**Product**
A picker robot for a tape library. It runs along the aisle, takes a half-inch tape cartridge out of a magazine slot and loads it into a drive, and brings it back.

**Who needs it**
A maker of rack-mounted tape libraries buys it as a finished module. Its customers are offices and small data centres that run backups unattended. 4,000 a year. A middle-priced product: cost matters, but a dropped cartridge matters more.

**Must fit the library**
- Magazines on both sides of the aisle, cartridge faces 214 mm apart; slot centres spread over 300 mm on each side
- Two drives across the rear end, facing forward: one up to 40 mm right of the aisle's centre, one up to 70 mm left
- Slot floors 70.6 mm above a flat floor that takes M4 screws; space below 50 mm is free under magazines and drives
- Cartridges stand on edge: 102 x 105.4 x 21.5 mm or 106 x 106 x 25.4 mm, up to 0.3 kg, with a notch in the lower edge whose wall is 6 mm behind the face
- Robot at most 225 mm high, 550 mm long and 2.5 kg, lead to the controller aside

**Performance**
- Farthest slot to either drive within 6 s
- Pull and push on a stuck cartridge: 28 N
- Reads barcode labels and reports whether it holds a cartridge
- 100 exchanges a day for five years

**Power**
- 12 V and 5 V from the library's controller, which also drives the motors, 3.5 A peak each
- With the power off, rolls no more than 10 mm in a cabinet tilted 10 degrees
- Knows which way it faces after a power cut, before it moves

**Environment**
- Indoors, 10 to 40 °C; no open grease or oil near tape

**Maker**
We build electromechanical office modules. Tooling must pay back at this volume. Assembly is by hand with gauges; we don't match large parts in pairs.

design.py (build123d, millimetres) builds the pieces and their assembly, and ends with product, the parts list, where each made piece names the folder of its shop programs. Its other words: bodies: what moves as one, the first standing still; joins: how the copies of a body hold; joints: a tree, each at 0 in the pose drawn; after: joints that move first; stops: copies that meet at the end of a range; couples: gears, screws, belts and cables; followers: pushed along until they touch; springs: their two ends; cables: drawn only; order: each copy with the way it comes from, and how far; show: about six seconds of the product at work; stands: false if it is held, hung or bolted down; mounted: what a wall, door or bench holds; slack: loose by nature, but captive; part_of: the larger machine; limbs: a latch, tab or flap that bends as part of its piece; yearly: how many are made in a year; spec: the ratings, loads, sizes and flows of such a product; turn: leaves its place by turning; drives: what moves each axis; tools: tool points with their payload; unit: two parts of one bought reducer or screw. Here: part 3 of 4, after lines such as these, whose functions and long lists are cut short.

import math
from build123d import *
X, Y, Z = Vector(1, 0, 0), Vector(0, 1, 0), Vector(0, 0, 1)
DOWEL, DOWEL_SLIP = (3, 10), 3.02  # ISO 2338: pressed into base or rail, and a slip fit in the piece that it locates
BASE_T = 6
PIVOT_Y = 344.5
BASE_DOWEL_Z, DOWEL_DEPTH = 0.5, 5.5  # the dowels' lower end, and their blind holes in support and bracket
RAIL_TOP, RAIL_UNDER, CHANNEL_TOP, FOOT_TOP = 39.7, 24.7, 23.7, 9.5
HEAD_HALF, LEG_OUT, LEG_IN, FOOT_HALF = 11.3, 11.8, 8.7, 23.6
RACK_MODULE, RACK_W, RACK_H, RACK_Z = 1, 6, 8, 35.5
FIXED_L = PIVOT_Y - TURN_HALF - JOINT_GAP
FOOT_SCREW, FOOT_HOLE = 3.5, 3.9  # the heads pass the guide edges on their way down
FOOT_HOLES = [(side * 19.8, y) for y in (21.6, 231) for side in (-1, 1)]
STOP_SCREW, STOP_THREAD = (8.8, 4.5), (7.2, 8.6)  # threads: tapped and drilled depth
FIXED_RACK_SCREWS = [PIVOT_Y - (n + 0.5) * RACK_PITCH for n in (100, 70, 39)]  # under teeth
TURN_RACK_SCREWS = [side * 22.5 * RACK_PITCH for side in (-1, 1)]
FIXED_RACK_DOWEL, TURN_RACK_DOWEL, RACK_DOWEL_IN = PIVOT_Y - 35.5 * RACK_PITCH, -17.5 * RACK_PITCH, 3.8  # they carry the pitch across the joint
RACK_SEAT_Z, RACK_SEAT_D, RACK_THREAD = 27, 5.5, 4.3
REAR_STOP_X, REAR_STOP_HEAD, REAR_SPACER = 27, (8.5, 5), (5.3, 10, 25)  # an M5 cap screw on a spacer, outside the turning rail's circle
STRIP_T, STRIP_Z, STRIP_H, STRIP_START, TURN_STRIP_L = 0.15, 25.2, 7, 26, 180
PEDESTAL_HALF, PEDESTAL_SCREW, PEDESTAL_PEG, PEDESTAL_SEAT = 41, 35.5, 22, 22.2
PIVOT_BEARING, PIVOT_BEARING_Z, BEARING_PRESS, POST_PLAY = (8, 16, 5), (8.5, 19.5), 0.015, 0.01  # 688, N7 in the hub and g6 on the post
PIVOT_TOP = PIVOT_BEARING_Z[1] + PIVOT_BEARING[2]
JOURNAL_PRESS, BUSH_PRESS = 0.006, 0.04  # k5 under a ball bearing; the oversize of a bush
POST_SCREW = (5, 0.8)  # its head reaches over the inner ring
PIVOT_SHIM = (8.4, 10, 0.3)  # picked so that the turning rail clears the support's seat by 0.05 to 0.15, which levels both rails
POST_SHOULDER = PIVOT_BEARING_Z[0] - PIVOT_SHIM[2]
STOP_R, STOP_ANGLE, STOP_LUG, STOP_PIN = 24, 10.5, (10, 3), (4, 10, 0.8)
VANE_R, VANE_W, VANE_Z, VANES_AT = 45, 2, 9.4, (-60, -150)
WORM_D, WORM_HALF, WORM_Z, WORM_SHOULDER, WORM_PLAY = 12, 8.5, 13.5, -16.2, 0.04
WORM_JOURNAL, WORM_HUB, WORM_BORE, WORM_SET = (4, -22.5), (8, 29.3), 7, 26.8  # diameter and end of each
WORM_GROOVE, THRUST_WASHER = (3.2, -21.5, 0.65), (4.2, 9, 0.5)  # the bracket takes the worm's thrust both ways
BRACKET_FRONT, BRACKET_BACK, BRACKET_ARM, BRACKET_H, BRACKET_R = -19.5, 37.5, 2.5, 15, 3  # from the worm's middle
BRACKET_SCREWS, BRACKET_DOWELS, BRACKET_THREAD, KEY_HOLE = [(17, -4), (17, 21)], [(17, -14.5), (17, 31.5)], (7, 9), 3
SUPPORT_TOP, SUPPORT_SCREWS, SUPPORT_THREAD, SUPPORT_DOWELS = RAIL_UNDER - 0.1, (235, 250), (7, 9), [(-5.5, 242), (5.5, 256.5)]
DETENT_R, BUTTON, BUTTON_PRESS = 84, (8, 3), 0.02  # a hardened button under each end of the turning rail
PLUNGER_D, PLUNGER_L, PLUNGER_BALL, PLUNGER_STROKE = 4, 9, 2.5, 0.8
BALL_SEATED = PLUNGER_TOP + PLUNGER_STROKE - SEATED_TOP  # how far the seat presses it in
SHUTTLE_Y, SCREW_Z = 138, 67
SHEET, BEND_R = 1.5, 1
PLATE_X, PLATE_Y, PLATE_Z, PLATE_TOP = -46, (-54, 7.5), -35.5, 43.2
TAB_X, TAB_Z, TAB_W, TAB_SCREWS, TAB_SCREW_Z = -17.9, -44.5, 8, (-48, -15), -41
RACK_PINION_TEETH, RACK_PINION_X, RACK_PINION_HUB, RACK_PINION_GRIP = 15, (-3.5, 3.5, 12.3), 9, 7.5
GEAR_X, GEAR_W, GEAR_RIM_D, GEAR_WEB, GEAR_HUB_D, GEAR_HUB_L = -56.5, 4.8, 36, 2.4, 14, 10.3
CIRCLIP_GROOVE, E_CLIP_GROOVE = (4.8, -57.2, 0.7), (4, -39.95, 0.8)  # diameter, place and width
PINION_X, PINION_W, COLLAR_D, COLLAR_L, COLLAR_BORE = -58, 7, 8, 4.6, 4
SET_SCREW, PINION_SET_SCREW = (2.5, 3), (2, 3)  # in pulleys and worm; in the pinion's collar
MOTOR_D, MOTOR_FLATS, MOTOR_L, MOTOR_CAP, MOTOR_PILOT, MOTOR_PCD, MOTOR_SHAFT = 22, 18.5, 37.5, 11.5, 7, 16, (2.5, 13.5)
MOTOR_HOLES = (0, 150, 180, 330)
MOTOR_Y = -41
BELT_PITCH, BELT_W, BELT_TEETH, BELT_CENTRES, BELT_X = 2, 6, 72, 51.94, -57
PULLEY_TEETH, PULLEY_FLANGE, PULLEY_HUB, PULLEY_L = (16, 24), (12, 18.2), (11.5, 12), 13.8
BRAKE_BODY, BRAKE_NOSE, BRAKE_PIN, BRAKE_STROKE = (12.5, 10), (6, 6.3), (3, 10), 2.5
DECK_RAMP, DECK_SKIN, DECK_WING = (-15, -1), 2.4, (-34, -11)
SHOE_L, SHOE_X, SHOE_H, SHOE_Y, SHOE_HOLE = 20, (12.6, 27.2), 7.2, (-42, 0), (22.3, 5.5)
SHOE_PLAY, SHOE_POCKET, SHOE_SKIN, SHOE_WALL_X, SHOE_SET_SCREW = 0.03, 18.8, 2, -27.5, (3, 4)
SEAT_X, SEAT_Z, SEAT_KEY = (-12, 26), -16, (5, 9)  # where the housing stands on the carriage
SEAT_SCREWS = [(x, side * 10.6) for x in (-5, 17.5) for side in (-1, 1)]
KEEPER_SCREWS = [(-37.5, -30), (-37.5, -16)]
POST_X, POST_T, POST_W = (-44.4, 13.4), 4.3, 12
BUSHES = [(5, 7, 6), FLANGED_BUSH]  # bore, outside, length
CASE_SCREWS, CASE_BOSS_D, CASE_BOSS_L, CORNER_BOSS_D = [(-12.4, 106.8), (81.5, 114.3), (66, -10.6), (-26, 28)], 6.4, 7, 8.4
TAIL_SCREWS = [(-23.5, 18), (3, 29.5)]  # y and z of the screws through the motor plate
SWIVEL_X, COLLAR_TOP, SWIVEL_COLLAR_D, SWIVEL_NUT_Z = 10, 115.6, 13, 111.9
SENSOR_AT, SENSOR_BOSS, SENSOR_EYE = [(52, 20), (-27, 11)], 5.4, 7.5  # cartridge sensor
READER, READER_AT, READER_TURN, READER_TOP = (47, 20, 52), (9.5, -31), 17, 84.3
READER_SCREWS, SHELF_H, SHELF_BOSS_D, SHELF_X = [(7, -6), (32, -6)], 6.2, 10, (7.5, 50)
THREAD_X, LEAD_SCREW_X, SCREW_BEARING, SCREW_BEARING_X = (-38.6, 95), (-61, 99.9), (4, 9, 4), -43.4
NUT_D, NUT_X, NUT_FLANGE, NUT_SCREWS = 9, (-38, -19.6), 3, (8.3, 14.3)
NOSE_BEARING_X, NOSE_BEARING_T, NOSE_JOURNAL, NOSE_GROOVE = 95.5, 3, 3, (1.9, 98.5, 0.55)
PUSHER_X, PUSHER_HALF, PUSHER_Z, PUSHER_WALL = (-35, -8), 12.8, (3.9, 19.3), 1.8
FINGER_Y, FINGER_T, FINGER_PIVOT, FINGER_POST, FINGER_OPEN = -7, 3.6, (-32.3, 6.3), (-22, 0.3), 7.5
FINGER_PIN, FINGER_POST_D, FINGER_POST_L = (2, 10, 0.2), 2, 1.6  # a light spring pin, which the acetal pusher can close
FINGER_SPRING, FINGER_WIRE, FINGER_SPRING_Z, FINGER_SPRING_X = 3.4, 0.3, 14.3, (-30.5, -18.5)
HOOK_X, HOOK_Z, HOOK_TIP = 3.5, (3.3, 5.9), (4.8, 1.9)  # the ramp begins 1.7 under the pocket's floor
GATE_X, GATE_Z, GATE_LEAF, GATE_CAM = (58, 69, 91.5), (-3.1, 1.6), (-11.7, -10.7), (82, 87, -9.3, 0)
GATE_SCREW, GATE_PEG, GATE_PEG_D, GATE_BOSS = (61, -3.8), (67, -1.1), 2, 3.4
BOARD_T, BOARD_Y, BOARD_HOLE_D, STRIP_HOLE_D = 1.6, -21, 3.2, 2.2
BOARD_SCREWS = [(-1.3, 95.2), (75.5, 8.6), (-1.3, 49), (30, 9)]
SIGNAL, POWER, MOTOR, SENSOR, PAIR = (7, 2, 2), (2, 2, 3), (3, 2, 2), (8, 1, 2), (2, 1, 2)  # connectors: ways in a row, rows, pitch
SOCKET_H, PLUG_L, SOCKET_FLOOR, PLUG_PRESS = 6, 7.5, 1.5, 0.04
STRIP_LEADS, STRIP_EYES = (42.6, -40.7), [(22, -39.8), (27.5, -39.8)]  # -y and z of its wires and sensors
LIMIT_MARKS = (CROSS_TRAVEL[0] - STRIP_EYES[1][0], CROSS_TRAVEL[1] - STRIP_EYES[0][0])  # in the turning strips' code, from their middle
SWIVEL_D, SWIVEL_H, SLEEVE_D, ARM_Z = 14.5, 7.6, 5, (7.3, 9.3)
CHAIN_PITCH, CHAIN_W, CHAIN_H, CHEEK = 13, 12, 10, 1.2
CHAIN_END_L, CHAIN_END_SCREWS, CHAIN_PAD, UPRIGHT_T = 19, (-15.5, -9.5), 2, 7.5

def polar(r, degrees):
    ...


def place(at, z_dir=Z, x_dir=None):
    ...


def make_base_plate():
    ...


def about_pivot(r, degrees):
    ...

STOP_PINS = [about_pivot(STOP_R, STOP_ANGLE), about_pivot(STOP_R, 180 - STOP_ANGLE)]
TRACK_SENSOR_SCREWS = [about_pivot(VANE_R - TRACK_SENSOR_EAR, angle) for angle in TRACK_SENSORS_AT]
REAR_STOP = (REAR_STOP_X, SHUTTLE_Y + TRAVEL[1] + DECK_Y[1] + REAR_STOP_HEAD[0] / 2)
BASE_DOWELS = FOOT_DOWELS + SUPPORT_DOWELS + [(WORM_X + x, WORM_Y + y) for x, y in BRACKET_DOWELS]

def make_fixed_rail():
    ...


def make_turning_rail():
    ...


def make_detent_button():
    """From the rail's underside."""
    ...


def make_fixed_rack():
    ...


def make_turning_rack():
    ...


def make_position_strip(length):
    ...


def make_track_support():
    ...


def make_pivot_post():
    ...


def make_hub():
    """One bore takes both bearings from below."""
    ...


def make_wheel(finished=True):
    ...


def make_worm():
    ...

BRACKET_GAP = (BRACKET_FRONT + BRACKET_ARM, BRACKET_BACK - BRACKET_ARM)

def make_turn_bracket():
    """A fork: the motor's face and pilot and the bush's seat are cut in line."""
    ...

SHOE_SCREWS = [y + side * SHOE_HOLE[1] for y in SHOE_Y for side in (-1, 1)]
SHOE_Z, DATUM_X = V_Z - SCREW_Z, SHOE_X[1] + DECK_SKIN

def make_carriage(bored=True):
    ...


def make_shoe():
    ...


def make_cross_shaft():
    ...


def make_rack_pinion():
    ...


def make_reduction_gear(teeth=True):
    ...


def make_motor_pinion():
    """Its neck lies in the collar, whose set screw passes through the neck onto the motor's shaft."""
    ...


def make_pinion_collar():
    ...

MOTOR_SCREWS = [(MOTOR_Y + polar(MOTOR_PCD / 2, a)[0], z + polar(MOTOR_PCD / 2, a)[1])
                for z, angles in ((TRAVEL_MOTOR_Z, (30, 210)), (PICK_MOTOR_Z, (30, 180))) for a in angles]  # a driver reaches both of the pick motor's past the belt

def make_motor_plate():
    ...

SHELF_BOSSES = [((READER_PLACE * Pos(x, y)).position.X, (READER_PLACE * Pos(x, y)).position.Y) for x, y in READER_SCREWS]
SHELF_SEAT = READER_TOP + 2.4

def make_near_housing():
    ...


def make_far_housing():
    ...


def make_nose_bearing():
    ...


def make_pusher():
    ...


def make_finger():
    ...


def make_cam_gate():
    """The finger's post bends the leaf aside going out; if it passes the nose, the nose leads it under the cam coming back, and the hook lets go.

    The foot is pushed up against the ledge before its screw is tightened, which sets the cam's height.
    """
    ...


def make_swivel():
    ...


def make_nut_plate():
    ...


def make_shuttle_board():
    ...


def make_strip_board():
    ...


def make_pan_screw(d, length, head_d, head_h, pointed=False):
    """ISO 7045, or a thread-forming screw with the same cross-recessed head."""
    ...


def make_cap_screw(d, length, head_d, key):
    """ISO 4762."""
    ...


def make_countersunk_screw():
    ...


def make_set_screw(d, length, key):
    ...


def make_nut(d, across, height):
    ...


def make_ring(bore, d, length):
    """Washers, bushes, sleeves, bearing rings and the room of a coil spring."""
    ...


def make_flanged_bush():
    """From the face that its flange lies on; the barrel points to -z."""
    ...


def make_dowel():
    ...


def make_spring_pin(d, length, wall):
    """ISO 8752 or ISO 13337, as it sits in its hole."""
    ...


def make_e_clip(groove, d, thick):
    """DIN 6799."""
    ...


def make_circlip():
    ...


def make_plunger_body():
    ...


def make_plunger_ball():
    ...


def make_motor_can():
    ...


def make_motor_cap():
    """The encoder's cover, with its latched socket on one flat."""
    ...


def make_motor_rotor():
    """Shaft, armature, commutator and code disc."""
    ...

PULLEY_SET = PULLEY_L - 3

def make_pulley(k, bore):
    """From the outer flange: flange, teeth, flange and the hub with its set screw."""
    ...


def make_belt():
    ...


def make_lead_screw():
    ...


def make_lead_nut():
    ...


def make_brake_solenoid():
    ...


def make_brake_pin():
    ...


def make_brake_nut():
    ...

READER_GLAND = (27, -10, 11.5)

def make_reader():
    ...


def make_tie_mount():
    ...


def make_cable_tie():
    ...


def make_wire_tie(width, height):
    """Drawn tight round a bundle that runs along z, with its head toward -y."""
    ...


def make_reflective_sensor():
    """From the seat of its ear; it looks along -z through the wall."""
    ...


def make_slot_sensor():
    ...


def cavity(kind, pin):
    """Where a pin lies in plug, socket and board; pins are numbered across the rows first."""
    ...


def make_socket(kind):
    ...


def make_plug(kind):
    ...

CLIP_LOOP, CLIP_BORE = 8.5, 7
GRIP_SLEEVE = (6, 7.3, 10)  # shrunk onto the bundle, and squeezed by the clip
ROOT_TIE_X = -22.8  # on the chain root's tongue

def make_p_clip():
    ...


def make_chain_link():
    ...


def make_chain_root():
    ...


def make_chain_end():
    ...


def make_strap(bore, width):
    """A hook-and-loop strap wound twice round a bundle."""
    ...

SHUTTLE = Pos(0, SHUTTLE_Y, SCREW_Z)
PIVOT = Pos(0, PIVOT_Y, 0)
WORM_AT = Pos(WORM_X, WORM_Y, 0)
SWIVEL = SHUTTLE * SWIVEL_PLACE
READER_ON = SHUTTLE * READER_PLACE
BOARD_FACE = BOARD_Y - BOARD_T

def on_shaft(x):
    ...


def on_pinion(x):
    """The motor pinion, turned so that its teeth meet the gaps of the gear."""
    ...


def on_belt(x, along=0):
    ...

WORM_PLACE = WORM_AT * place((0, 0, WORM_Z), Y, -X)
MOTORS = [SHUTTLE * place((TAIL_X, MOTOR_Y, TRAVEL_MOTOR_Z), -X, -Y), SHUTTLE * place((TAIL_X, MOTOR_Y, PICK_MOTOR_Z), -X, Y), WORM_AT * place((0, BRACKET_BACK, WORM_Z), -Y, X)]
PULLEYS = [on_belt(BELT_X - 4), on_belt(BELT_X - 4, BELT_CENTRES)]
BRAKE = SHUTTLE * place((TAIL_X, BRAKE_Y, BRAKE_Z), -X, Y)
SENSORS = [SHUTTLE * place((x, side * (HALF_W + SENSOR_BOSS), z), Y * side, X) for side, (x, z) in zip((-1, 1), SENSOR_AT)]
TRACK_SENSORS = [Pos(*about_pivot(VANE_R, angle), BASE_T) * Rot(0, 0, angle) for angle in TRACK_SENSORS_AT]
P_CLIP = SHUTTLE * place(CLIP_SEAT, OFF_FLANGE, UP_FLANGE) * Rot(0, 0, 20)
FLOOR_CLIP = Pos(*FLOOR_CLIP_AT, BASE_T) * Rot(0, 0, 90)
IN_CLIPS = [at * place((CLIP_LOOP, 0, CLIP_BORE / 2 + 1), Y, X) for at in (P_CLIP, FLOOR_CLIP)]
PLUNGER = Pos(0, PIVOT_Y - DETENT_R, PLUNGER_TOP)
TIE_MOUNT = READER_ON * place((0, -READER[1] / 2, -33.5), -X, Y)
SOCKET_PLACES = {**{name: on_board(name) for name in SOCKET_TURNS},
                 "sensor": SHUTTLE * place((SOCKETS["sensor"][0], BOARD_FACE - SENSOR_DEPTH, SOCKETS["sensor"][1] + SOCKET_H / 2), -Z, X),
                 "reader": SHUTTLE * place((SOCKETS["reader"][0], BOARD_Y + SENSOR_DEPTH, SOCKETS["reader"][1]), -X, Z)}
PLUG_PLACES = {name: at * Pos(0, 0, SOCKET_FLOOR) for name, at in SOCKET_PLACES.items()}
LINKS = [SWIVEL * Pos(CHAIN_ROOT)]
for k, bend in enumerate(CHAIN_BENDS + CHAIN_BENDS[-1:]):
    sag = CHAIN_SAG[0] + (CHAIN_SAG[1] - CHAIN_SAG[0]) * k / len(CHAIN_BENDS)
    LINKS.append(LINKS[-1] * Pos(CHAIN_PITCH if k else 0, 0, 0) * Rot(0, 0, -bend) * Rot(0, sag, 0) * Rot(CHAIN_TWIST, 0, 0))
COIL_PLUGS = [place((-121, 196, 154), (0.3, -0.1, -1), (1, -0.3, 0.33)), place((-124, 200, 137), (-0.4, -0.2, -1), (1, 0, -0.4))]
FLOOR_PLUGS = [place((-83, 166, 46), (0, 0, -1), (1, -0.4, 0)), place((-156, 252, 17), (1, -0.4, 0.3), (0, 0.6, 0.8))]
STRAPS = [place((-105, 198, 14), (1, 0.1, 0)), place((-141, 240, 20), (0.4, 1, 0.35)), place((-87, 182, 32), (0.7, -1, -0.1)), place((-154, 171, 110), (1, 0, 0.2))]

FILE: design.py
FERRITES = [SHUTTLE * place((14, -38, 17), X), SHUTTLE * place((16, -38, 5), X), place((-102, 198, 121), (1, 0.6, 0.3))]
WIRE_TIES = [IN_CLIPS[0] * Pos(0, 0, -GRIP_SLEEVE[2] / 2 - 2.2) * Rot(0, 0, 255), SHUTTLE * place((32, -20.5, -15.4), X, -Z), LINKS[0] * place((ROOT_TIE_X, -0.7, 0), X, -Z)]

if __name__ == "__main__":
    m2x4, m2x8, m25x12 = make_pan_screw(2, 4, 4, 1.6), make_pan_screw(2, 8, 4, 1.6), make_pan_screw(2.5, 12, 5, 2.1)
    nut2, nut3 = make_nut(2, 4, 1.6), make_nut(3, 5.5, 2.4)
    m3x6, m3x8, m3x12 = (make_pan_screw(3, length, 5.6, 2.4) for length in (6, 8, 12))
    rail_screw, turn_motor_screw = make_pan_screw(FOOT_SCREW, 10, 7, 2.6), make_cap_screw(2, 5, 3.8, 1.5)
    t22x6, t22x9, t22x13 = (make_pan_screw(2.2, length, 4.2, 1.8, True) for length in (6.5, 9.5, 13))
    t29x9 = make_pan_screw(2.9, 9.5, 5.5, 2.4, True)
    washer3, washer4, lock_washer = make_ring(3.2, 7, 0.5), make_ring(4.3, 9, 0.8), make_ring(3.6, 6.7, 0.8)
    inner_688, outer_688 = make_ring(PIVOT_BEARING[0], 10.6, PIVOT_BEARING[2]), make_ring(10.7, PIVOT_BEARING[1], PIVOT_BEARING[2])
    can, cap, rotor, set_screw = make_motor_can(), make_motor_cap(), make_motor_rotor(), make_set_screw(*SET_SCREW, 1.3)
    shoe, shoe_set_screw, link, sensor = make_shoe(), make_set_screw(*SHOE_SET_SCREW, 1.5), make_chain_link(), make_reflective_sensor()
    turn_strip, stop_pin, csk, ferrite = make_position_strip(TURN_STRIP_L), make_spring_pin(*STOP_PIN), make_countersunk_screw(), make_ring(5, 9, 5)
    signal_plug, power_plug, motor_plug, sensor_plug = (make_plug(kind) for kind in (SIGNAL, POWER, MOTOR, SENSOR))
    motor_socket, sensor_socket, small_strap = make_socket(MOTOR), make_socket(SENSOR), make_strap(10, 9)
    fixed_strip, flanged_bush, p_clip = make_position_strip(FIXED_L - STRIP_START - 4), make_flanged_bush(), make_p_clip()
    dowel, button, slot_sensor, grip_sleeve = make_dowel(), make_detent_button(), make_slot_sensor(), make_ring(*GRIP_SLEEVE)
    shoe_back = SHOE_X[1] - SHOE_H / 2 * math.tan(math.radians(0.6))
    assembly = Compound(children=[
        Pos() * make_base_plate(),  # Base plate-1
        Pos() * make_fixed_rail(),  # Fixed rail-1
        Pos() * make_fixed_rack(),  # Fixed rack-1
        *[Pos(x, STRIP_START, STRIP_Z) * fixed_strip for x in (-HEAD_HALF, HEAD_HALF + STRIP_T)],  # Fixed strip
        *[Pos(x, y, FOOT_TOP) * lock_washer for x, y in FOOT_HOLES],  # Lock washer
        *[Pos(x, y, FOOT_TOP + 0.8) * rail_screw for x, y in FOOT_HOLES],  # Rail screw
        *[Pos(x, y, BASE_DOWEL_Z) * dowel for x, y in BASE_DOWELS],  # Dowel
        *[Pos(0, y, RACK_Z + RACK_DOWEL_IN - DOWEL[1]) * dowel for y in (FIXED_RACK_DOWEL, PIVOT_Y + TURN_RACK_DOWEL)],  # Dowel
        *[place((0, y, RACK_SEAT_Z), -Z) * m25x12 for y in FIXED_RACK_SCREWS + [PIVOT_Y + y for y in TURN_RACK_SCREWS]],  # Rack screw
        Pos(*STOP_SCREW, RAIL_TOP) * make_cap_screw(4, 6, 7, 3),  # Stop screw-1
        Pos(*REAR_STOP, BASE_T) * make_ring(*REAR_SPACER),  # Rear stop spacer-1
        Pos(*REAR_STOP, BASE_T + REAR_SPACER[2]) * make_cap_screw(REAR_STOP_HEAD[1], 30, REAR_STOP_HEAD[0], 4),  # Rear stop screw-1
        Pos() * make_track_support(),  # Track support-1
        *[place((0, y, 0.05), -Z) * csk for y in SUPPORT_SCREWS],  # Support screw
        PLUNGER * make_plunger_body(),  # Detent body-1
        PLUNGER * Pos(0, 0, -BALL_SEATED) * make_plunger_ball(),  # Detent ball-1
        PIVOT * make_pivot_post(),  # Pivot post-1
        PIVOT * Pos(0, 0, POST_SHOULDER) * make_ring(*PIVOT_SHIM),  # Pivot shim-1
        *[PIVOT * Pos(0, 0, z) * inner_688 for z in PIVOT_BEARING_Z],  # Pivot bearing inner
        *[PIVOT * Pos(0, 0, z) * outer_688 for z in PIVOT_BEARING_Z],  # Pivot bearing outer
        PIVOT * Pos(0, 0, PIVOT_BEARING_Z[0] + PIVOT_BEARING[2]) * make_ring(8.1, 10, PIVOT_BEARING_Z[1] - PIVOT_BEARING_Z[0] - PIVOT_BEARING[2]),  # Pivot spacer-1
        PIVOT * Pos(0, 0, PIVOT_TOP) * make_ring(5.3, 10, 1),  # Pivot washer-1
        PIVOT * Pos(0, 0, PIVOT_TOP + 1) * make_pan_screw(POST_SCREW[0], 8, 9.5, 3.7),  # Pivot screw-1
        *[Pos(x, y, 1) * stop_pin for x, y in STOP_PINS],  # Stop pin
        *[at * slot_sensor for at in TRACK_SENSORS],  # Track sensor
        *[Pos(x, y, BASE_T + 1.6) * m3x6 for x, y in TRACK_SENSOR_SCREWS],  # Track sensor screw
        PIVOT * make_hub(),  # Hub-1
        PIVOT * make_wheel(),  # Wheel-1
        PIVOT * make_turning_rail(),  # Turning rail-1
        PIVOT * make_turning_rack(),  # Turning rack-1
        *[PIVOT * Pos(0, end * DETENT_R, RAIL_UNDER) * button for end in (-1, 1)],  # Detent button
        *[PIVOT * Rot(0, 0, a) * Pos(-HEAD_HALF, -TURN_STRIP_L / 2, STRIP_Z) * turn_strip for a in (0, 180)],  # Turning strip
        *[PIVOT * place((0, end * PEDESTAL_SCREW, PEDESTAL_SEAT), -Z) * washer3 for end in (-1, 1)],  # Wheel washer
        *[PIVOT * place((0, end * PEDESTAL_SCREW, PEDESTAL_SEAT - 0.5), -Z) * m3x8 for end in (-1, 1)],  # Wheel screw
        WORM_AT * make_turn_bracket(),  # Turn bracket-1
        *[WORM_AT * place((x, y, 0.05), -Z) * csk for x, y in BRACKET_SCREWS],  # Bracket screw
        WORM_AT * place((0, BRACKET_GAP[0], WORM_Z), Y) * flanged_bush,  # Flanged bush-1
        WORM_AT * place((0, BRACKET_FRONT, WORM_Z), -Y) * make_ring(*THRUST_WASHER),  # Thrust washer-1
        WORM_AT * place((0, BRACKET_FRONT - THRUST_WASHER[2], WORM_Z), -Y) * washer4,  # Worm washer-1
        WORM_PLACE * Pos(0, 0, WORM_GROOVE[1] + 0.05) * Rot(0, 0, 90) * make_e_clip(WORM_GROOVE[0], 7, 0.6),  # Worm clip-1
        WORM_PLACE * make_worm(),  # Worm-1
        *[at * can for at in MOTORS],  # Motor can
        *[at * cap for at in MOTORS],  # Motor encoder
        *[at * rotor for at in MOTORS],  # Motor rotor
        *[SHUTTLE * place((PLATE_X, y, z), -X) * m2x4 for y, z in MOTOR_SCREWS],  # Motor screw
        *[WORM_AT * place((side * MOTOR_PCD / 2, BRACKET_GAP[1], WORM_Z), -Y) * turn_motor_screw for side in (-1, 1)],  # Turn motor screw
        SHUTTLE * make_carriage(),  # Carriage-1
        *[SHUTTLE * Pos(0, y, SHOE_Z) * Rot(0, 0, a) * shoe for a in (180, 0) for y in SHOE_Y],  # Shoe
        *[SHUTTLE * place((-shoe_back - SHOE_SET_SCREW[1], y, SHOE_Z), -X) * shoe_set_screw for y in SHOE_Y],  # Shoe set screw
        *[SHUTTLE * place((side * SHOE_HOLE[0], y, SHOE_Z + SHOE_H / 2 - SHOE_SKIN), -Z) * t22x6 for side in (-1, 1) for y in SHOE_SCREWS],  # Shoe screw
        on_shaft(PLATE_X) * make_ring(BUSHES[0][0], BUSHES[0][1] + BUSH_PRESS, BUSHES[0][2]),  # Gear side bush-1
        on_shaft(POST_X[1]) * Rot(180, 0, 0) * flanged_bush,  # Flanged bush-2
        on_shaft(0) * make_cross_shaft(),  # Cross shaft-1
        on_shaft(RACK_PINION_X[0]) * make_rack_pinion(),  # Rack pinion-1
        on_shaft(E_CLIP_GROOVE[1] + 0.05) * make_e_clip(E_CLIP_GROOVE[0], 9, 0.7),  # E clip-1
        on_shaft(GEAR_X) * make_reduction_gear(),  # Reduction gear-1
        on_shaft(CIRCLIP_GROOVE[1] + 0.05) * make_circlip(),  # Circlip-1
        SHUTTLE * make_motor_plate(),  # Motor plate-1
        *[SHUTTLE * place((x, y, PLATE_Z), -Z) * t29x9 for x, y in KEEPER_SCREWS],  # Plate screw
        *[SHUTTLE * place((PLATE_X, y, z), -X) * t29x9 for y, z in TAIL_SCREWS],  # Plate screw
        on_pinion(PINION_X) * make_motor_pinion(),  # Motor pinion-1
        on_pinion(PINION_X) * Pos(0, 0, PINION_W) * make_pinion_collar(),  # Pinion collar-1
        BRAKE * make_brake_solenoid(),  # Brake solenoid-1
        BRAKE * make_brake_pin(),  # Brake pin-1
        BRAKE * Pos(0, 0, SHEET) * make_brake_nut(),  # Brake nut-1
        PULLEYS[0] * make_pulley(0, MOTOR_SHAFT[0]),  # Motor pulley-1
        PULLEYS[1] * make_pulley(1, SCREW_BEARING[0]),  # Screw pulley-1
        *[at * place((0, -d / 2 - SET_SCREW[1], PULLEY_SET), -Y) * set_screw for at, d in zip(PULLEYS, (MOTOR_SHAFT[0], SCREW_BEARING[0]))],  # Set screw
        WORM_PLACE * place((0, MOTOR_SHAFT[0] / 2 + SET_SCREW[1], WORM_SET), Y) * set_screw,  # Set screw-3
        on_pinion(PINION_X) * place((MOTOR_SHAFT[0] / 2 + PINION_SET_SCREW[1], 0, PINION_W + COLLAR_L / 2), X) * make_set_screw(*PINION_SET_SCREW, 0.9),  # Pinion screw-1
        on_belt(BELT_X) * make_belt(),  # Belt-1
        SHUTTLE * make_near_housing(),  # Near housing-1
        SHUTTLE * make_far_housing(),  # Far housing-1
        *[SHUTTLE * place((x, -CASE_BOSS_L, z), -Y) * t22x13 for x, z in CASE_SCREWS],  # Housing screw
        *[SHUTTLE * place((x, y, SEAT_Z - DECK_SKIN), -Z) * t29x9 for x, y in SEAT_SCREWS],  # Seat screw
        SHUTTLE * place((0, 0, 0), X) * make_lead_screw(),  # Lead screw-1
        SHUTTLE * make_lead_nut(),  # Lead nut-1
        SHUTTLE * place((SCREW_BEARING_X, 0, 0), X) * make_ring(SCREW_BEARING[0], 5.6, SCREW_BEARING[2]),  # Screw bearing inner-1
        SHUTTLE * place((SCREW_BEARING_X, 0, 0), X) * make_ring(5.7, *SCREW_BEARING[1:]),  # Screw bearing outer-1
        SHUTTLE * place((SCREW_BEARING_X, 0, 0), -X) * make_ring(4.1, 5.5, SCREW_BEARING_X - BELT_X + 4 - PULLEY_L),  # Pulley spacer-1
        SHUTTLE * Pos(NOSE_BEARING_X, 0, 0) * make_nose_bearing(),  # Nose bearing-1
        SHUTTLE * place((NOSE_GROOVE[1] + 0.05, 0, 0), X, -Z) * make_e_clip(NOSE_GROOVE[0], 4.5, 0.5),  # Nose clip-1
        SHUTTLE * make_pusher(),  # Pusher-1
        *[SHUTTLE * place((NUT_X[0], 0, z), -X) * t22x9 for z in NUT_SCREWS],  # Nut screw
        SHUTTLE * Pos(0, FINGER_Y, 0) * make_finger(),  # Finger-1
        SHUTTLE * place((FINGER_PIVOT[0], 0.3 - PUSHER_HALF, FINGER_PIVOT[1]), Y) * make_spring_pin(*FINGER_PIN),  # Finger pin-1
        SHUTTLE * place((FINGER_SPRING_X[0], FINGER_Y, FINGER_SPRING_Z), X) * make_ring(FINGER_SPRING - 2 * FINGER_WIRE, FINGER_SPRING, FINGER_SPRING_X[1] - FINGER_SPRING_X[0]),  # Finger spring-1
        SHUTTLE * make_cam_gate(),  # Cam gate-1
        SHUTTLE * place((GATE_SCREW[0], GATE_LEAF[0], GATE_SCREW[1]), Y) * t22x6,  # Gate screw-1
        *[at * sensor for at in SENSORS],  # Pocket sensor
        *[at * Pos(0, 0, 2) * washer3 for at in SENSORS],  # Washer
        *[at * Pos(0, 0, 2.5) * t29x9 for at in SENSORS],  # Sensor screw
        SHUTTLE * place((0, BOARD_Y, 0), -Y, X) * make_shuttle_board(),  # Shuttle board-1
        *[SHUTTLE * place((x, BOARD_FACE, z), -Y) * washer3 for x, z in BOARD_SCREWS],  # Washer
        *[SHUTTLE * place((x, BOARD_FACE - 0.5, z), -Y) * t29x9 for x, z in BOARD_SCREWS],  # Board screw
        SHUTTLE * place((TAB_X, 0, 0), -X, -Y) * make_strip_board(),  # Strip board-1
        *[SHUTTLE * place((TAB_X + SHEET, y, TAB_SCREW_Z), X) * m2x8 for y in TAB_SCREWS],  # Strip board screw
        *[SHUTTLE * place((TAB_X - BOARD_T, y, TAB_SCREW_Z), -X, Z) * nut2 for y in TAB_SCREWS],  # Strip board nut
        SOCKET_PLACES["signal"] * make_socket(SIGNAL),  # Signal socket-1
        SOCKET_PLACES["power"] * make_socket(POWER),  # Power socket-1
        SOCKET_PLACES["brake"] * make_socket(PAIR),  # Brake socket-1
        *[SOCKET_PLACES[name] * motor_socket for name in ("travel", "pick")],  # Motor socket
        *[SOCKET_PLACES[name] * sensor_socket for name in ("sensor", "reader")],  # Side socket
        *[at * signal_plug for at in (PLUG_PLACES["signal"], COIL_PLUGS[0])],  # Signal plug
        *[at * power_plug for at in (PLUG_PLACES["power"], COIL_PLUGS[1])],  # Power plug
        PLUG_PLACES["brake"] * make_plug(PAIR),  # Brake plug-1
        *[at * motor_plug for at in (PLUG_PLACES["travel"], PLUG_PLACES["pick"], FLOOR_PLUGS[1])],  # Motor plug
        *[at * sensor_plug for at in (PLUG_PLACES["sensor"], PLUG_PLACES["reader"], FLOOR_PLUGS[0])],  # Side plug
        READER_ON * make_reader(),  # Barcode reader-1
        *[SHUTTLE * Pos(x, y, SHELF_SEAT) * m3x6 for x, y in SHELF_BOSSES],  # Reader screw
        TIE_MOUNT * make_tie_mount(),  # Tie mount-1
        TIE_MOUNT * make_cable_tie(),  # Cable tie-1
        *[at * p_clip for at in (P_CLIP, FLOOR_CLIP)],  # P clip
        *[at * Pos(0, 0, 2) * washer3 for at in (P_CLIP, FLOOR_CLIP)],  # Clip washer
        *[at * Pos(0, 0, 2.5) * m3x8 for at in (P_CLIP, FLOOR_CLIP)],  # Clip screw
        P_CLIP * Pos(0, 0, -SHEET - 2.4) * nut3,  # Clip nut-1
        *[at * Pos(0, 0, -GRIP_SLEEVE[2] / 2) * grip_sleeve for at in IN_CLIPS],  # Grip sleeve
        WIRE_TIES[0] * make_wire_tie(5.6, 5.6),  # Harness tie-1
        WIRE_TIES[1] * make_wire_tie(5, 3),  # Sensor tie-1
        WIRE_TIES[2] * make_wire_tie(8.4, 6.3),  # Root tie-1
        SHUTTLE * Pos(SWIVEL_X, 0, SWIVEL_NUT_Z) * nut3,  # Swivel nut-1
        SHUTTLE * Pos(SWIVEL_X, 0, COLLAR_TOP) * make_ring(3.2, SLEEVE_D, 8),  # Swivel sleeve-1
        SHUTTLE * Pos(SWIVEL_X, 0, COLLAR_TOP + 8) * washer3,  # Washer
        SHUTTLE * Pos(SWIVEL_X, 0, COLLAR_TOP + 8.5) * m3x12,  # Swivel screw-1
        SWIVEL * make_swivel(),  # Swivel-1
        *[LINKS[0] * place((x, CHAIN_H / 2 + UPRIGHT_T, 0), Y) * m25x12 for x in CHAIN_END_SCREWS],  # Chain screw
        LINKS[0] * place((0, CHAIN_H / 2 - CHAIN_PAD, 0), -Y, X) * make_nut_plate(),  # Nut plate-1
        LINKS[0] * make_chain_root(),  # Chain root-1
        *[at * link for at in LINKS[1:-1]],  # Chain link
        LINKS[-1] * make_chain_end(),  # Chain end-1
        LINKS[-1] * place((11, -4.2, 0), X) * make_strap(22, 11),  # Chain strap-1
        STRAPS[0] * make_strap(13, 15),  # Wide strap-1
        *[at * small_strap for at in STRAPS[1:3]],  # Narrow strap
        STRAPS[3] * make_strap(12, 21),  # Coil strap-1
        *[at * ferrite for at in FERRITES[:2]],  # Motor ferrite
        FERRITES[2] * make_ring(7, 11, 6),  # Harness ferrite-1
    ])


# The product


def xyz(point):
    return [round(v, 3) for v in (point.position if isinstance(point, Location) else Vector(point))]


def at_shuttle(x, y, z):
    return xyz(SHUTTLE * Pos(x, y, z))


def copies(name, *numbers):
    return [f"{name}-{n}" for n in numbers or (1,)]


def made(folder, material, finish, **more):
    return {"folder": folder, "material": material, "finish": finish, **more}


def bought(name, material, finish, grams, **more):
    return {"bought": name, "material": material, "finish": finish, "grams": grams, **more}


def thread(d, pitch, start, end, male=False):
    return {"male": male, "d": d, "pitch": pitch, "from": xyz(start), "to": xyz(end)}


def put(names, way=None, travel=30, **more):
    names = [names] if isinstance(names, str) else names
    return {"put": names, **({"from": xyz(way), "travel": travel} if way is not None else {}), **more}


def cable(d, finish, *runs):
    """runs: (body, points), the points in the product's frame or as places."""
    return {"d": d, "finish": finish, "through": [[body, xyz(point)] for body, points in runs for point in points]}


def carried(*points):
    return "shuttle", [point if isinstance(point, Location) else at_shuttle(*point) for point in points]


def out_of(plug, x=0, y=0, far=5):
    return [plug * Pos(x, y, PLUG_L), plug * Pos(x, y, PLUG_L + far)]


def inside(ring, x, y, half):
    return [ring * Pos(x, y, z) for z in (-half, 0, half)]


def from_pin(plug, kind, pin, far=5):
    return out_of(plug, *cavity(kind, pin), far)


def to_pin(plug, kind, pin, far=5):
    return from_pin(plug, kind, pin, far)[::-1]


def shifted(points, offset):
    return [tuple(Vector(point) + Vector(offset)) for point in points]


BLACK, ALUMINIUM, BRASSY = "#1f1f22 plastic", "aluminium", "#c9a85a zinc steel"
DC_MOTOR = "brushed DC motor 22 x 37.5, 9.55 V, 11 mN m, 35 mN m peak at 3.5 A, with optical encoder 256 CPR"
LEAD_SET, CHAIN = "lead screw set 6 x 6, rolled stainless screw with machined ends and acetal flange nut", "cable chain 12 x 10, pitch 13, 22 links with end brackets"
DETENT = "ball plunger M4 x 9, slot, steel, light spring, 2 to 4.9 N"
SOLENOID = "pull solenoid 12 V, 0.5 W holding, 0.8 A for 30 ms to pull in, 15 ohm, conical pole, 2.5 mm stroke, 0.6 N return spring, cone point, M6 nose"
LINK_BODIES = [f"link {n}" for n in range(1, len(LINKS) - 1)] + ["chain end"]
LINK_COPIES = copies("Chain link", *range(1, len(LINKS) - 1)) + ["Chain end-1"]
PARK = PIVOT_Y - SHUTTLE_Y
HOOK = at_shuttle(HOOK_X, FINGER_Y, sum(HOOK_Z) / 2)
WIRES = ["#d9c516 plastic", "#7a5238 plastic", "#c8281e plastic", "#7b55a8 plastic", "#1c9a5a plastic", "#2a62c4 plastic", "#e2692a plastic", "black plastic"]
YELLOW, BROWN, RED, VIOLET, GREEN, BLUE, ORANGE, DARK = WIRES
POWER_WIRES = [DARK, DARK, YELLOW, RED]  # by pin
ENCODER_WIRES, MOTOR_WIRES = {1: RED, 2: BROWN, 3: BLUE, 4: GREEN}, {5: ORANGE, 6: VIOLET}  # on every motor's plug: 5 V, ground, A, B, and the two motor leads
READER_WIRES = {8: RED, 7: DARK, 6: BLUE, 5: VIOLET, 2: DARK}  # 5 V, ground, both data lines and the screen
READER_SPLIT, ENCODER_SPLIT = (-33, -26, 68), (-80, 168, 30)
UNDER_BOARD = [(58, -25, -15), (43, -23, -15), (32, -20, -15)]
OVER_PINION = [(27, -18.5, -14.5), (20, -17.3, -10.5), (10, -17.3, -7), (-6, -17.3, -7)]  # along the housing's wall, behind the travel motor
SPLIT = P_CLIP * Pos(CLIP_LOOP, -8.5, CLIP_BORE / 2 + 1)  # the harness fans out here
SIGNAL_LOOP = [(-39.7, -7, 58), (-40.6, 4, 65), (-39.8, 14, 75), (-38.5, 21, 87), (-34.8, 26, 99), (-27.4, 30, 110), (-17.5, 34, 121), (-4, 37, 128)]
POWER_LOOP = [(-37, -7, 59.5), (-37.2, 3, 66.5), (-36.2, 12, 76), (-33.9, 19, 87), (-30.2, 24, 98), (-23.9, 28, 109), (-14.6, 32, 117.5), (-2.6, 36, 124)]
ROUND_SWIVEL = [(12.6, 40, 130), (28, 42, 131.5), (37.5, 38.5, 131.5), (41.3, 29.3, 131.5)]
IN_CHAIN_STRAP = [[LINKS[-1] * Pos(x, -9.8, z) for x in (17, 5)] for z in (2.8, -2.8)]
SIGNAL_COIL = [(-186, 217, 108), (-180, 193, 105), (-172, 178, 103), *inside(STRAPS[3], -3, 1, 11), (-134, 175, 112), (-116, 188, 116), *inside(FERRITES[2], 0, 0, 3), (-88, 220, 126), (-90, 240, 134),
               (-104, 248, 140), (-127, 242, 144), (-155, 226, 139), (-176, 213, 131), *IN_CHAIN_STRAP[0], (-174, 179, 112), *inside(STRAPS[3], 0.7, -3.1, 11)]  # the spare length, tied up
POWER_COIL = [(-188, 217, 112), (-183, 194, 110), (-175, 177, 109), *inside(STRAPS[3], 2.3, 2.2, 11), (-133, 179, 119), (-110, 206, 125), (-96, 210, 128), (-93, 194, 130), (-109, 178, 131),
              (-132, 179, 132), (-151, 196, 132), (-168, 208, 126), (-179, 208, 120), *IN_CHAIN_STRAP[1]]
FLOOR_RUN = [*[xyz(at) for at in inside(IN_CLIPS[1], 0, 0, 6)], (-2, 273, 10), (-20, 271, 10), (-40, 256, 11), (-58, 226, 12), (-80, 206, 12), (-105, 198, 12),
             (-127, 202, 13), (-140, 219, 15), (-141, 240, 20)]
FLOOR_ARC = [(-130, 252, 29), (-113, 240, 35), (-98, 212, 35), (-87, 182, 32)]
ROUND_WHEEL = [(101, 432, 6), (104, 380, 4), (103, 312, 4), (92, 294, 4), (64, 282, 6), (40, 274, 10)]
UNDER_WHEEL = [(*about_pivot(VANE_R + 9, angle), BASE_T + 0.6) for angle in (25, 5, -15, -35, -52)]
SIGNAL_D, POWER_D = 0.9, 1.5  # AWG 28 and AWG 22


def strand(d, side, loop, root, coil):
    """A wrapped bundle from the shuttle's clip through the chain. The two lie side by side in the root, and corner to corner in the links."""
    tied = [LINKS[0] * Pos(x, -1.7, 2.05 * side) for x in (-30, ROOT_TIE_X)]
    return cable(d, "black rubber", carried(*[IN_CLIPS[0] * Pos(-0.9 * side, 0, z) for z in (-8.5, 0, GRIP_SLEEVE[2] / 2)], *loop),
                 ("swivel", [*[at_shuttle(x, y, z + 2.05 * side) for x, y, z in ROUND_SWIVEL], *tied, *[LINKS[0] * Pos(*at) for at in root]]),
                 *[(body, [at * Pos(CHAIN_PITCH / 2, 1.8 * side, 1.1 * side)]) for body, at in zip(LINK_BODIES, LINKS[1:])], ("chain end", [LINKS[-1] * Pos(18, -2, 2.05 * side), *coil]))


def track_wire(colour, pin, lane, start):
    return cable(SIGNAL_D, colour, ("ground", [*start, (34, 288, 8), (35, 277, 9), *shifted(FLOOR_RUN, (0, 0.9 * lane, -2)), *shifted(FLOOR_ARC[:3], (0, 0, 2.9 - 1.2 * lane)),
                                               STRAPS[2] * Pos(lane, 1.5, 0), (-84, 173, 31), *to_pin(FLOOR_PLUGS[0], SENSOR, pin, 3)]))

# Supply, from the library's controller, which limits every rail's current:
#   12 V, 0.3 A for logic, by the signal plug: the shuttle board makes 5 V, 0.17 A of it for both encoders, the reader and the sensors, and switches the brake solenoid.
#   The controller drives the brake's line peak and hold: full on for 30 ms, when the rail gives 1 A, then at 25% and 20 kHz, 0.17 A in the coil and 0.05 A from the rail.
#   5 V, 0.06 A by the floor harness's eight-way plug, for the turn encoder (four cores) and both track sensors (four), whose signals return there.
#   Three H-bridges, 12 V chopped, 3.5 A peak each, feed the motors: travel and pick by the power plug and the shuttle board, turn by the floor harness's small plug.
#   Encoders, strip board, home and cartridge sensors and the reader, through the board's RS-232 driver, return by the signal plug.
#   The library's door locks and controller cut the bridges; the robot has no stop button of its own.
CABLES = [
    strand(4.2, 1, SIGNAL_LOOP, [(-8, -1.7, 1.2), (-2, 0.4, 1.1)], SIGNAL_COIL),
    strand(3.9, -1, POWER_LOOP, [(-8, -3.6, -2.3), (-2, -2.9, -1.3)], POWER_COIL),
    *[cable(SIGNAL_D, colour, carried(SPLIT * Pos(k % 3 - 1, 0, k // 3 * 0.9 + row - 0.6), *shifted([(-29, -37, 61), (-22, -43, 65), (-10, -44, 67)], (0, 1.2 * row, 3 - k + row / 2)),
                                 *to_pin(PLUG_PLACES["signal"], SIGNAL, 14 - 2 * k - row))) for row in (0, 1) for k, colour in enumerate(WIRES[row:row + 7])],
    *[cable(POWER_D, colour, carried(SPLIT * Pos(x, 0, -1.5), (-28, -37, 55 + y), (-21, -42, 52 + y), *to_pin(PLUG_PLACES["power"], POWER, pin)))
      for pin, colour in enumerate(POWER_WIRES, 1) for x, y in [cavity(POWER, pin)]],
    *[cable(SIGNAL_D, colour, ("chain end", [SIGNAL_COIL[-1], (-130, 183, 122), (-121, 191, 130), *to_pin(COIL_PLUGS[0], SIGNAL, 14 - 2 * k - row, 3)]))
      for row in (0, 1) for k, colour in enumerate(WIRES[row:row + 7])],
    *[cable(POWER_D, colour, ("chain end", [POWER_COIL[-1], *shifted([(-181, 177, 115), (-174, 169, 110), (-164, 167, 107), (-154, 168, 109), (-142, 171, 113)], (0, y / 2 + 0.8, x / 2)),
                                        *to_pin(COIL_PLUGS[1], POWER, pin)])) for pin, colour in enumerate(POWER_WIRES, 1) for x, y in [cavity(POWER, pin)]],
    cable(5, "#2c2d33 rubber", carried(READER_ON * Pos(*READER_GLAND[:2], -READER[2] - READER_GLAND[2]), (35, -35, 15), (26, -42, 16), (17, -46, 25), (10, -46, 36),
                                       TIE_MOUNT * Pos(0, 0, 7.2), (1, -39, 60), (-6, -31, 64), (-16, -28, 67), (-24, -27, 68), READER_SPLIT)),
    *[cable(SIGNAL_D, colour, carried(READER_SPLIT, (-37, -24, 64.5 + pin), *to_pin(PLUG_PLACES["reader"], SENSOR, pin, 2.5))) for pin, colour in READER_WIRES.items()],
    *[cable(SIGNAL_D, colour, carried(MOTORS[m] * Pos(x, 11.5, -MOTOR_L - MOTOR_CAP + 0.5), (9, MOTOR_Y - x, z), *way, *to_pin(PLUG_PLACES[name], MOTOR, pin)))
      for m, name, z, way in ((0, "travel", 13, [(21, -43, 10), (26, -41, 0)]), (1, "pick", 23, [(16, -34, 24), (23, -35, 24)]))
      for (pin, colour), x in zip(ENCODER_WIRES.items(), (2, 4, 0, -2))],
    *[cable(POWER_D, colour, carried(MOTORS[m] * Pos(x, 0, -MOTOR_L - MOTOR_CAP), *[FERRITES[1 - m] * Pos(0, x / 2, z) for z in (-2, 2.5, 7)], *to_pin(PLUG_PLACES[name], MOTOR, pin)))
      for m, name in ((0, "travel"), (1, "pick")) for (pin, colour), x in zip(MOTOR_WIRES.items(), (3, -3))],
    *[cable(SIGNAL_D, colour, carried(*from_pin(PLUG_PLACES["sensor"], SENSOR, k + 1, 4), *shifted(UNDER_BOARD + OVER_PINION + [(-15, -17, -12), (-22, -14, -17), (-34, -6, -18), (-37, 6, -24),
                                                                                                    (-36, 12, -31), (-30, 10, -37), (-23, 0, -38), (-22, -10, -38), (-22, -24, -38), (-22, -38, -38)], (-(k % 2), 0, k // 2)),
                                 (TAB_X - BOARD_T - 2, -STRIP_LEADS[0], z), (TAB_X - BOARD_T, -STRIP_LEADS[0], z)))
      for k, (colour, z) in enumerate(zip((YELLOW, GREEN, DARK, RED), (STRIP_LEADS[1] + 1.7 * n for n in (0.5, -0.5, 1.5, -1.5))))],
    *[cable(SIGNAL_D, colour, carried(*from_pin(PLUG_PLACES["sensor"], SENSOR, 5 + k, 4), *shifted(UNDER_BOARD + [(28.5, -16, -13), (30, -8, -12), (31, 10, -12), (25, 21, -6), (0, 22, 6)], (0, 0, k - 2)),
                                 SENSORS[1] * Pos(SENSOR_EYE + 2.6, 2 * k - 2, 0))) for k, colour in enumerate((ORANGE, RED, DARK))],
    *[cable(SIGNAL_D, colour, carried(*from_pin(PLUG_PLACES["sensor"], SENSOR, 6 + k, 4), *shifted([(70, -22, -15), (65, -19.8, -10), (62, -19.8, -3), (60, -19.5, 5)], (k - 1, 0, 0)),
                                 SENSORS[0] * Pos(SENSOR_EYE + k - 1, -5, -2))) for k, colour in enumerate((RED, DARK, VIOLET))],
    *[cable(SIGNAL_D, BLUE, carried(*out_of(PLUG_PLACES["brake"], x, 0, 3),
                               *shifted([(36, -33, -11), (37, -24, -15), (32, -21.4, -15), *shifted(OVER_PINION, (0, -1.2, 1)), (-22, -23, -10), (-29, -30, -12), (-34, -38, -15)], (0, 0, x / 2)),
                               BRAKE * Pos(x, -BRAKE_BODY[1] / 2, 2 - BRAKE_BODY[0]))) for x in (-1, 1)],
    cable(4, "#2c2d33 rubber", ("ground", [MOTORS[2] * Pos(0, 11.5, 0.5 - MOTOR_L - MOTOR_CAP), (70, 441, 23), (80, 450, 15), (94, 446, 9), *shifted(ROUND_WHEEL + FLOOR_RUN, (0, 0, 0.9)),
                                           *inside(STRAPS[1], 0, 0, 5)[2:], (-131, 249, 22), (-123, 232, 20), (-121, 206, 17), *inside(STRAPS[0], 3.5, 0, 8), (-87, 190, 19), (-79, 176, 24), ENCODER_SPLIT])),
    *[cable(SIGNAL_D, colour, ("ground", [ENCODER_SPLIT, *to_pin(FLOOR_PLUGS[0], SENSOR, 4 + pin, 3)])) for pin, colour in ENCODER_WIRES.items()],
    # Each track sensor has a signal core; the second takes its 5 V and ground from the first
    *[track_wire(colour, k + 1, k - 1.5, [TRACK_SENSORS[0] * Pos(5.5, 2 * k - 2, 1.5)]) for k, colour in enumerate((GREEN, BLUE, RED))],
    track_wire(GREEN, 4, 1.5, [TRACK_SENSORS[1] * Pos(5.5, -2, 1.5), *UNDER_WHEEL]),
    *[cable(SIGNAL_D, colour, ("ground", [TRACK_SENSORS[1] * Pos(5.5, 2 * k - 2, 1.5), *shifted(UNDER_WHEEL, (0, 0, k)), TRACK_SENSORS[0] * Pos(5.5, 2 * k - 2, 1.5)])) for k, colour in ((1, BLUE), (2, RED))],
    *[cable(POWER_D, colour, ("ground", [MOTORS[2] * Pos(3 * x, 0, -MOTOR_L - MOTOR_CAP), (74 + 2 * x, 442 - 2 * x, 12), (90, 443 - 2 * x, 8), *shifted(ROUND_WHEEL + FLOOR_RUN + FLOOR_ARC, (0, 2 * x, -1)),
                                         (-80, 178, 27), (-84, 192, 16), *inside(STRAPS[0], -3.5, x, 8)[::-1], (-129, 204, 12), (-142, 220, 14), *inside(STRAPS[1], -2.8, x, 5),
                                         (-143, 249, 21), *to_pin(FLOOR_PLUGS[1], MOTOR, pin, 2)])) for (pin, colour), x in zip(MOTOR_WIRES.items(), (-1, 1))],
]


def motor(n):
    return [f"Motor can-{n}", f"Motor encoder-{n}", f"Motor rotor-{n}"]


def chain_bent(by):
    return {f"chain {n}": by for n in range(1, len(LINKS))}


product = {
    "name": "Tape library picker robot",
    "yearly": 4000,
    "pieces": {
        "Base plate": made("base_plate", "aluminium 5052-H32", "#26262a paint"),
        "Fixed rail": made("fixed_rail", "aluminium 6063-T6", ALUMINIUM),
        "Turning rail": made("turning_rail", "aluminium 6063-T6", ALUMINIUM),
        "Fixed rack": made("fixed_rack", "aluminium 6061-T6", ALUMINIUM),
        "Turning rack": made("turning_rack", "aluminium 6061-T6", ALUMINIUM),
        "Track support": made("track_support", "aluminium 6061-T6", "#26262a paint"),
        "Pivot post": made("pivot_post", "stainless steel 303", "stainless steel"),
        "Hub": made("hub", "stainless steel 303", "stainless steel"),
        "Detent button": made("detent_button", "bearing steel 100Cr6", "blackened steel"),
        "Wheel": made("wheel", "acetal (POM)", BLACK),
        "Worm": made("worm", "brass C360", "brass"),
        "Turn bracket": made("turn_bracket", "aluminium 6061-T6", "#26262a paint"),
        "Carriage": made("carriage", "PA6-GF30", "#2a2a2d plastic"),
        "Shoe": made("shoe", "acetal (POM)", "#e3c36c plastic"),
        "Cross shaft": made("cross_shaft", "stainless steel 303", "stainless steel"),
        "Rack pinion": made("rack_pinion", "acetal (POM)", BLACK),
        "Reduction gear": made("reduction_gear", "acetal (POM)", "#2a2a30 plastic"),
        "Motor pinion": made("motor_pinion", "stainless steel 303", "stainless steel"),
        "Pinion collar": made("pinion_collar", "stainless steel 303", "stainless steel"),
        "Motor plate": made("motor_plate", "steel DC01", "#26262a paint"),
        "Near housing": made("near_housing", "PA6-GF30", "#34343a plastic"),
        "Far housing": made("far_housing", "PA6-GF30", "#34343a plastic"),
        "Nose bearing": made("nose_bearing", "acetal (POM)", BLACK),
        "Pusher": made("pusher", "acetal (POM)", BLACK),
        "Finger": made("finger", "PA6-GF30", BLACK),
        "Cam gate": made("cam_gate", "acetal (POM)", BLACK),
        "Swivel": made("swivel", "PA6-GF30", "#2a2a2d plastic"),
        "Nut plate": made("nut_plate", "steel DC01", "zinc steel"),
        "Finger spring": made("finger_spring", "stainless steel 304", "stainless steel"),
        "Shuttle board": made("shuttle_board", "FR4", "#2f7d3c plastic"),
        "Strip board": made("strip_board", "FR4", "#2f7d3c plastic"),
        "Motor can": bought(DC_MOTOR, "mild steel", BRASSY, 42, threads=[thread(2, 0.4, (*polar(MOTOR_PCD / 2, a), 0), (*polar(MOTOR_PCD / 2, a), -3.6)) for a in MOTOR_HOLES]),
        "Motor encoder": bought(DC_MOTOR, "PBT", BLACK, 6),
        "Motor rotor": bought(DC_MOTOR, "steel", "steel", 18),
        "Motor pulley": bought("timing pulley GT2, 16 teeth, 6 mm belt, bore 2.5", "aluminium 6061", "#5b6b78 paint", 3, threads=[thread(2.5, 0.45, (0, -MOTOR_SHAFT[0] / 2, PULLEY_SET), (0, -PULLEY_HUB[0] / 2, PULLEY_SET))]),
        "Screw pulley": bought("timing pulley GT2, 24 teeth, 6 mm belt, bore 4", "aluminium 6061", ALUMINIUM, 5, threads=[thread(2.5, 0.45, (0, -2, PULLEY_SET), (0, -PULLEY_HUB[1] / 2, PULLEY_SET))]),
        "Belt": bought("timing belt round-tooth 2 mm, 6 wide, endless, 144 long, 72 teeth, polyurethane", "rubber", "#e02814 rubber", 1.1, flexible=True),
        "Lead screw": bought(LEAD_SET, "stainless steel", "stainless steel", 28),
        "Lead nut": bought(LEAD_SET, "acetal", BLACK, 1.5),
        "Brake solenoid": bought(SOLENOID, "mild steel", "blackened steel", 7, threads=[thread(6, 0.5, (0, 0, 0), (0, 0, BRAKE_NOSE[1]), True)]),
        "Brake pin": bought(SOLENOID, "steel", "steel", 1.4),
        "Brake nut": bought("round nut M6 x 0.5 with flats, brass", "brass", "brass", 1.6, threads=[thread(6, 0.5, (0, 0, 0), (0, 0, 4.8))]),
        "Detent body": bought(DETENT, "mild steel", "blackened steel", 0.67, threads=[thread(PLUNGER_D, 0.7, (0, 0, -PLUNGER_L), (0, 0, 0), True)]),
        "Detent ball": bought(DETENT, "hardened steel", "hardened steel", 0.06),
        "Pivot bearing inner": {"bought": "BEARING 688"},
        "Pivot bearing outer": {"bought": "BEARING 688"},
        "Screw bearing inner": {"bought": "BEARING 684"},
        "Screw bearing outer": {"bought": "BEARING 684"},
        "Gear side bush": bought("sintered bush 5 x 7 x 6", "sintered bronze", "bronze", 0.8),
        "Flanged bush": bought("flanged polymer bush 4 x 5.5 x 3, flange 9.5 x 0.75", "PA6", BLACK, 0.1),
        "Thrust washer": bought("polymer thrust washer 4.2 x 9 x 0.5", "PA6", BLACK, 0.04),
        "Pivot spacer": bought("bearing spacer 8.1 x 10 x 6", "steel", "steel", 1.3),
        "Pivot shim": bought("shim ring 8.4 x 10 x 0.3, picked from 0.1 to 0.8 in steps of 0.05", "steel", "steel", 0.05),
        "Rear stop spacer": bought("aluminium round spacer M5 x 25, plain, outside 10", "aluminium", ALUMINIUM, 3.8),
        "Pulley spacer": bought("spacer sleeve 4.1 x 5.5 x 3.8", "brass", "brass", 0.3),
        "Swivel sleeve": bought("spacer sleeve 3.2 x 5 x 8", "brass", "brass", 0.8),
        "Barcode reader": bought("CCD barcode reader 47 x 20 x 52, 5 V 85 mA, serial, with lead", "aluminium", "#1b1b1e paint", 85, threads=[thread(3, 0.5, (x, y, 0), (x, y, -6)) for x, y in READER_SCREWS]),
        "Pocket sensor": bought("reflective optical sensor 5 V with ear and leads", "PC", BLACK, 1),
        "Track sensor": bought("slotted optical switch 5 V, 3.6 mm slot, with ear and leads", "PC", BLACK, 0.8),
        "Fixed strip": bought("self-adhesive code strip 7 x 217, printed film", "PET", BLACK, 0.3),
        "Turning strip": bought(f"self-adhesive code strip 7 x 180, printed film, limit marks at {LIMIT_MARKS[0]:g} and {LIMIT_MARKS[1]:g} from its middle", "PET", BLACK, 0.3),
        "Chain root": bought(CHAIN, "PA6", "#2b2d32 plastic", 1.2),
        "Chain link": bought(CHAIN, "PA6", "#2b2d32 plastic", 0.9),
        "Chain end": bought(CHAIN, "PA6", "#2b2d32 plastic", 1.5),
        "Signal socket": bought("keyed board connector 2 x 7, 2 mm pitch, 2 A", "PBT", BLACK, 0.8),
        "Power socket": bought("keyed board connector 2 x 2, 3 mm pitch, 5 A", "PBT", BLACK, 0.7),
        "Motor socket": bought("keyed board connector 2 x 3, 2 mm pitch, 4 A", "PBT", BLACK, 0.4),
        "Brake socket": bought("keyed board connector 1 x 2, 2 mm pitch, 2 A", "PBT", BLACK, 0.2),
        "Side socket": bought("keyed right-angle board connector 1 x 8, 2 mm pitch, 2 A", "PBT", BLACK, 0.6),
        "Signal plug": bought("crimp plug 2 x 7, 2 mm pitch", "PA6", BLACK, 0.8),
        "Power plug": bought("crimp plug 2 x 2, 3 mm pitch", "PA6", BLACK, 0.6),
        "Motor plug": bought("crimp plug 2 x 3, 2 mm pitch", "PA6", BLACK, 0.4),
        "Brake plug": bought("crimp plug 1 x 2, 2 mm pitch", "PA6", BLACK, 0.2),
        "Side plug": bought("crimp plug 1 x 8, 2 mm pitch", "PA6", BLACK, 0.5),
        "Tie mount": bought("self-adhesive cable tie mount 19 x 19", "PA6", "#e4e2d0 plastic", 0.8),
        **{name: bought("cable tie 2.5 x 100", "PA6", "#d8dadc plastic", 0.2, flexible=True) for name in ("Cable tie", "Harness tie", "Sensor tie")},
        "Root tie": bought("cable tie 2.5 x 100, black", "PA6", BLACK, 0.2, flexible=True),
        "Grip sleeve": bought("adhesive-lined shrink sleeve 9 to 3, 10 long", "rubber", "black rubber", 0.2),
        "P clip": bought("nylon P-clip 7 mm, 9 wide, M3, black", "PA6", BLACK, 0.6),
        "Chain strap": bought("hook-and-loop strap 11 wide", "fabric", "black fabric", 1, flexible=True),
        "Wide strap": bought("hook-and-loop strap 15 wide", "fabric", "black fabric", 1, flexible=True),
        "Narrow strap": bought("hook-and-loop strap 9 wide", "fabric", "black fabric", 0.5, flexible=True),
        "Coil strap": bought("hook-and-loop strap 21 wide", "fabric", "black fabric", 1.2, flexible=True),
        "Motor ferrite": bought("ferrite ring 9 x 5 x 5", "ferrite", "#4a4a4c paint", 1.1),
        "Harness ferrite": bought("ferrite ring 11 x 7 x 6, coated", "ferrite", "#8d99a6 paint", 1.7),
        "Circlip": bought("external circlip DIN 471 5 x 0.6", "spring steel", "blackened steel", 0.07, flexible=True),
        "Lock washer": bought("spring washer DIN 127 M3.5", "spring steel", "zinc steel", 0.15),
        "Rail screw": bought("pan head screw ISO 7045 M3.5 x 10", "steel", "zinc steel", 1.2, threads=[thread(FOOT_SCREW, 0.6, (0, 0, 0), (0, 0, -10), True)]),
        "Finger pin": bought("slotted spring pin ISO 13337 2 x 10, light duty, 1.5 kN", "spring steel", "blackened steel", 0.08, flexible=True),
        "Stop pin": bought("slotted spring pin ISO 8752 4 x 10, heavy duty, 11.24 kN", "spring steel", "blackened steel", 0.6, flexible=True),
        "E clip": {"bought": "DIN6799 4"},
        "Worm clip": {"bought": "DIN6799 3.2"},
        "Nose clip": {"bought": "DIN6799 1.9"},
        "Stop screw": {"bought": "ISO4762 M4x6", "finish": "blackened steel"},
        **{name: {"bought": size, "finish": BRASSY} for name, size in (("Motor screw", "ISO7045 M2x4"), ("Chain screw", "ISO7045 M2.5x12"), ("Clip screw", "ISO7045 M3x8"))},
        **{name: {"bought": size} for name, size in (
            ("Dowel", "ISO2338 3x10"), ("Pivot screw", "ISO7045 M5x8"), ("Rack screw", "ISO7045 M2.5x12"), ("Support screw", "ISO10642 M3x12"), ("Wheel screw", "ISO7045 M3x8"),
            ("Track sensor screw", "ISO7045 M3x6"), ("Bracket screw", "ISO10642 M3x12"), ("Reader screw", "ISO7045 M3x6"), ("Swivel screw", "ISO7045 M3x12"), ("Strip board screw", "ISO7045 M2x8"),
            ("Rear stop screw", "ISO4762 M5x30"), ("Turn motor screw", "ISO4762 M2x5"), ("Shoe set screw", "ISO4026 M3x4"), ("Wheel washer", "ISO7089 M3"),
            ("Set screw", "ISO4026 M2.5x3"), ("Shoe screw", "TAPPING 2.2x6.5"), ("Gate screw", "TAPPING 2.2x6.5"), ("Nut screw", "TAPPING 2.2x9.5"), ("Housing screw", "TAPPING 2.2x13"), ("Plate screw", "TAPPING 2.9x9.5"),
            ("Seat screw", "TAPPING 2.9x9.5"), ("Sensor screw", "TAPPING 2.9x9.5"), ("Board screw", "TAPPING 2.9x9.5"), ("Washer", "ISO7089 M3"), ("Pivot washer", "ISO7089 M5"),
            ("Clip washer", "ISO7089 M3"), ("Worm washer", "ISO7089 M4"), ("Pinion screw", "ISO4026 M2x3"), ("Swivel nut", "ISO4032 M3"), ("Clip nut", "ISO4032 M3"),
            ("Strip board nut", "ISO4032 M2"))},
    },
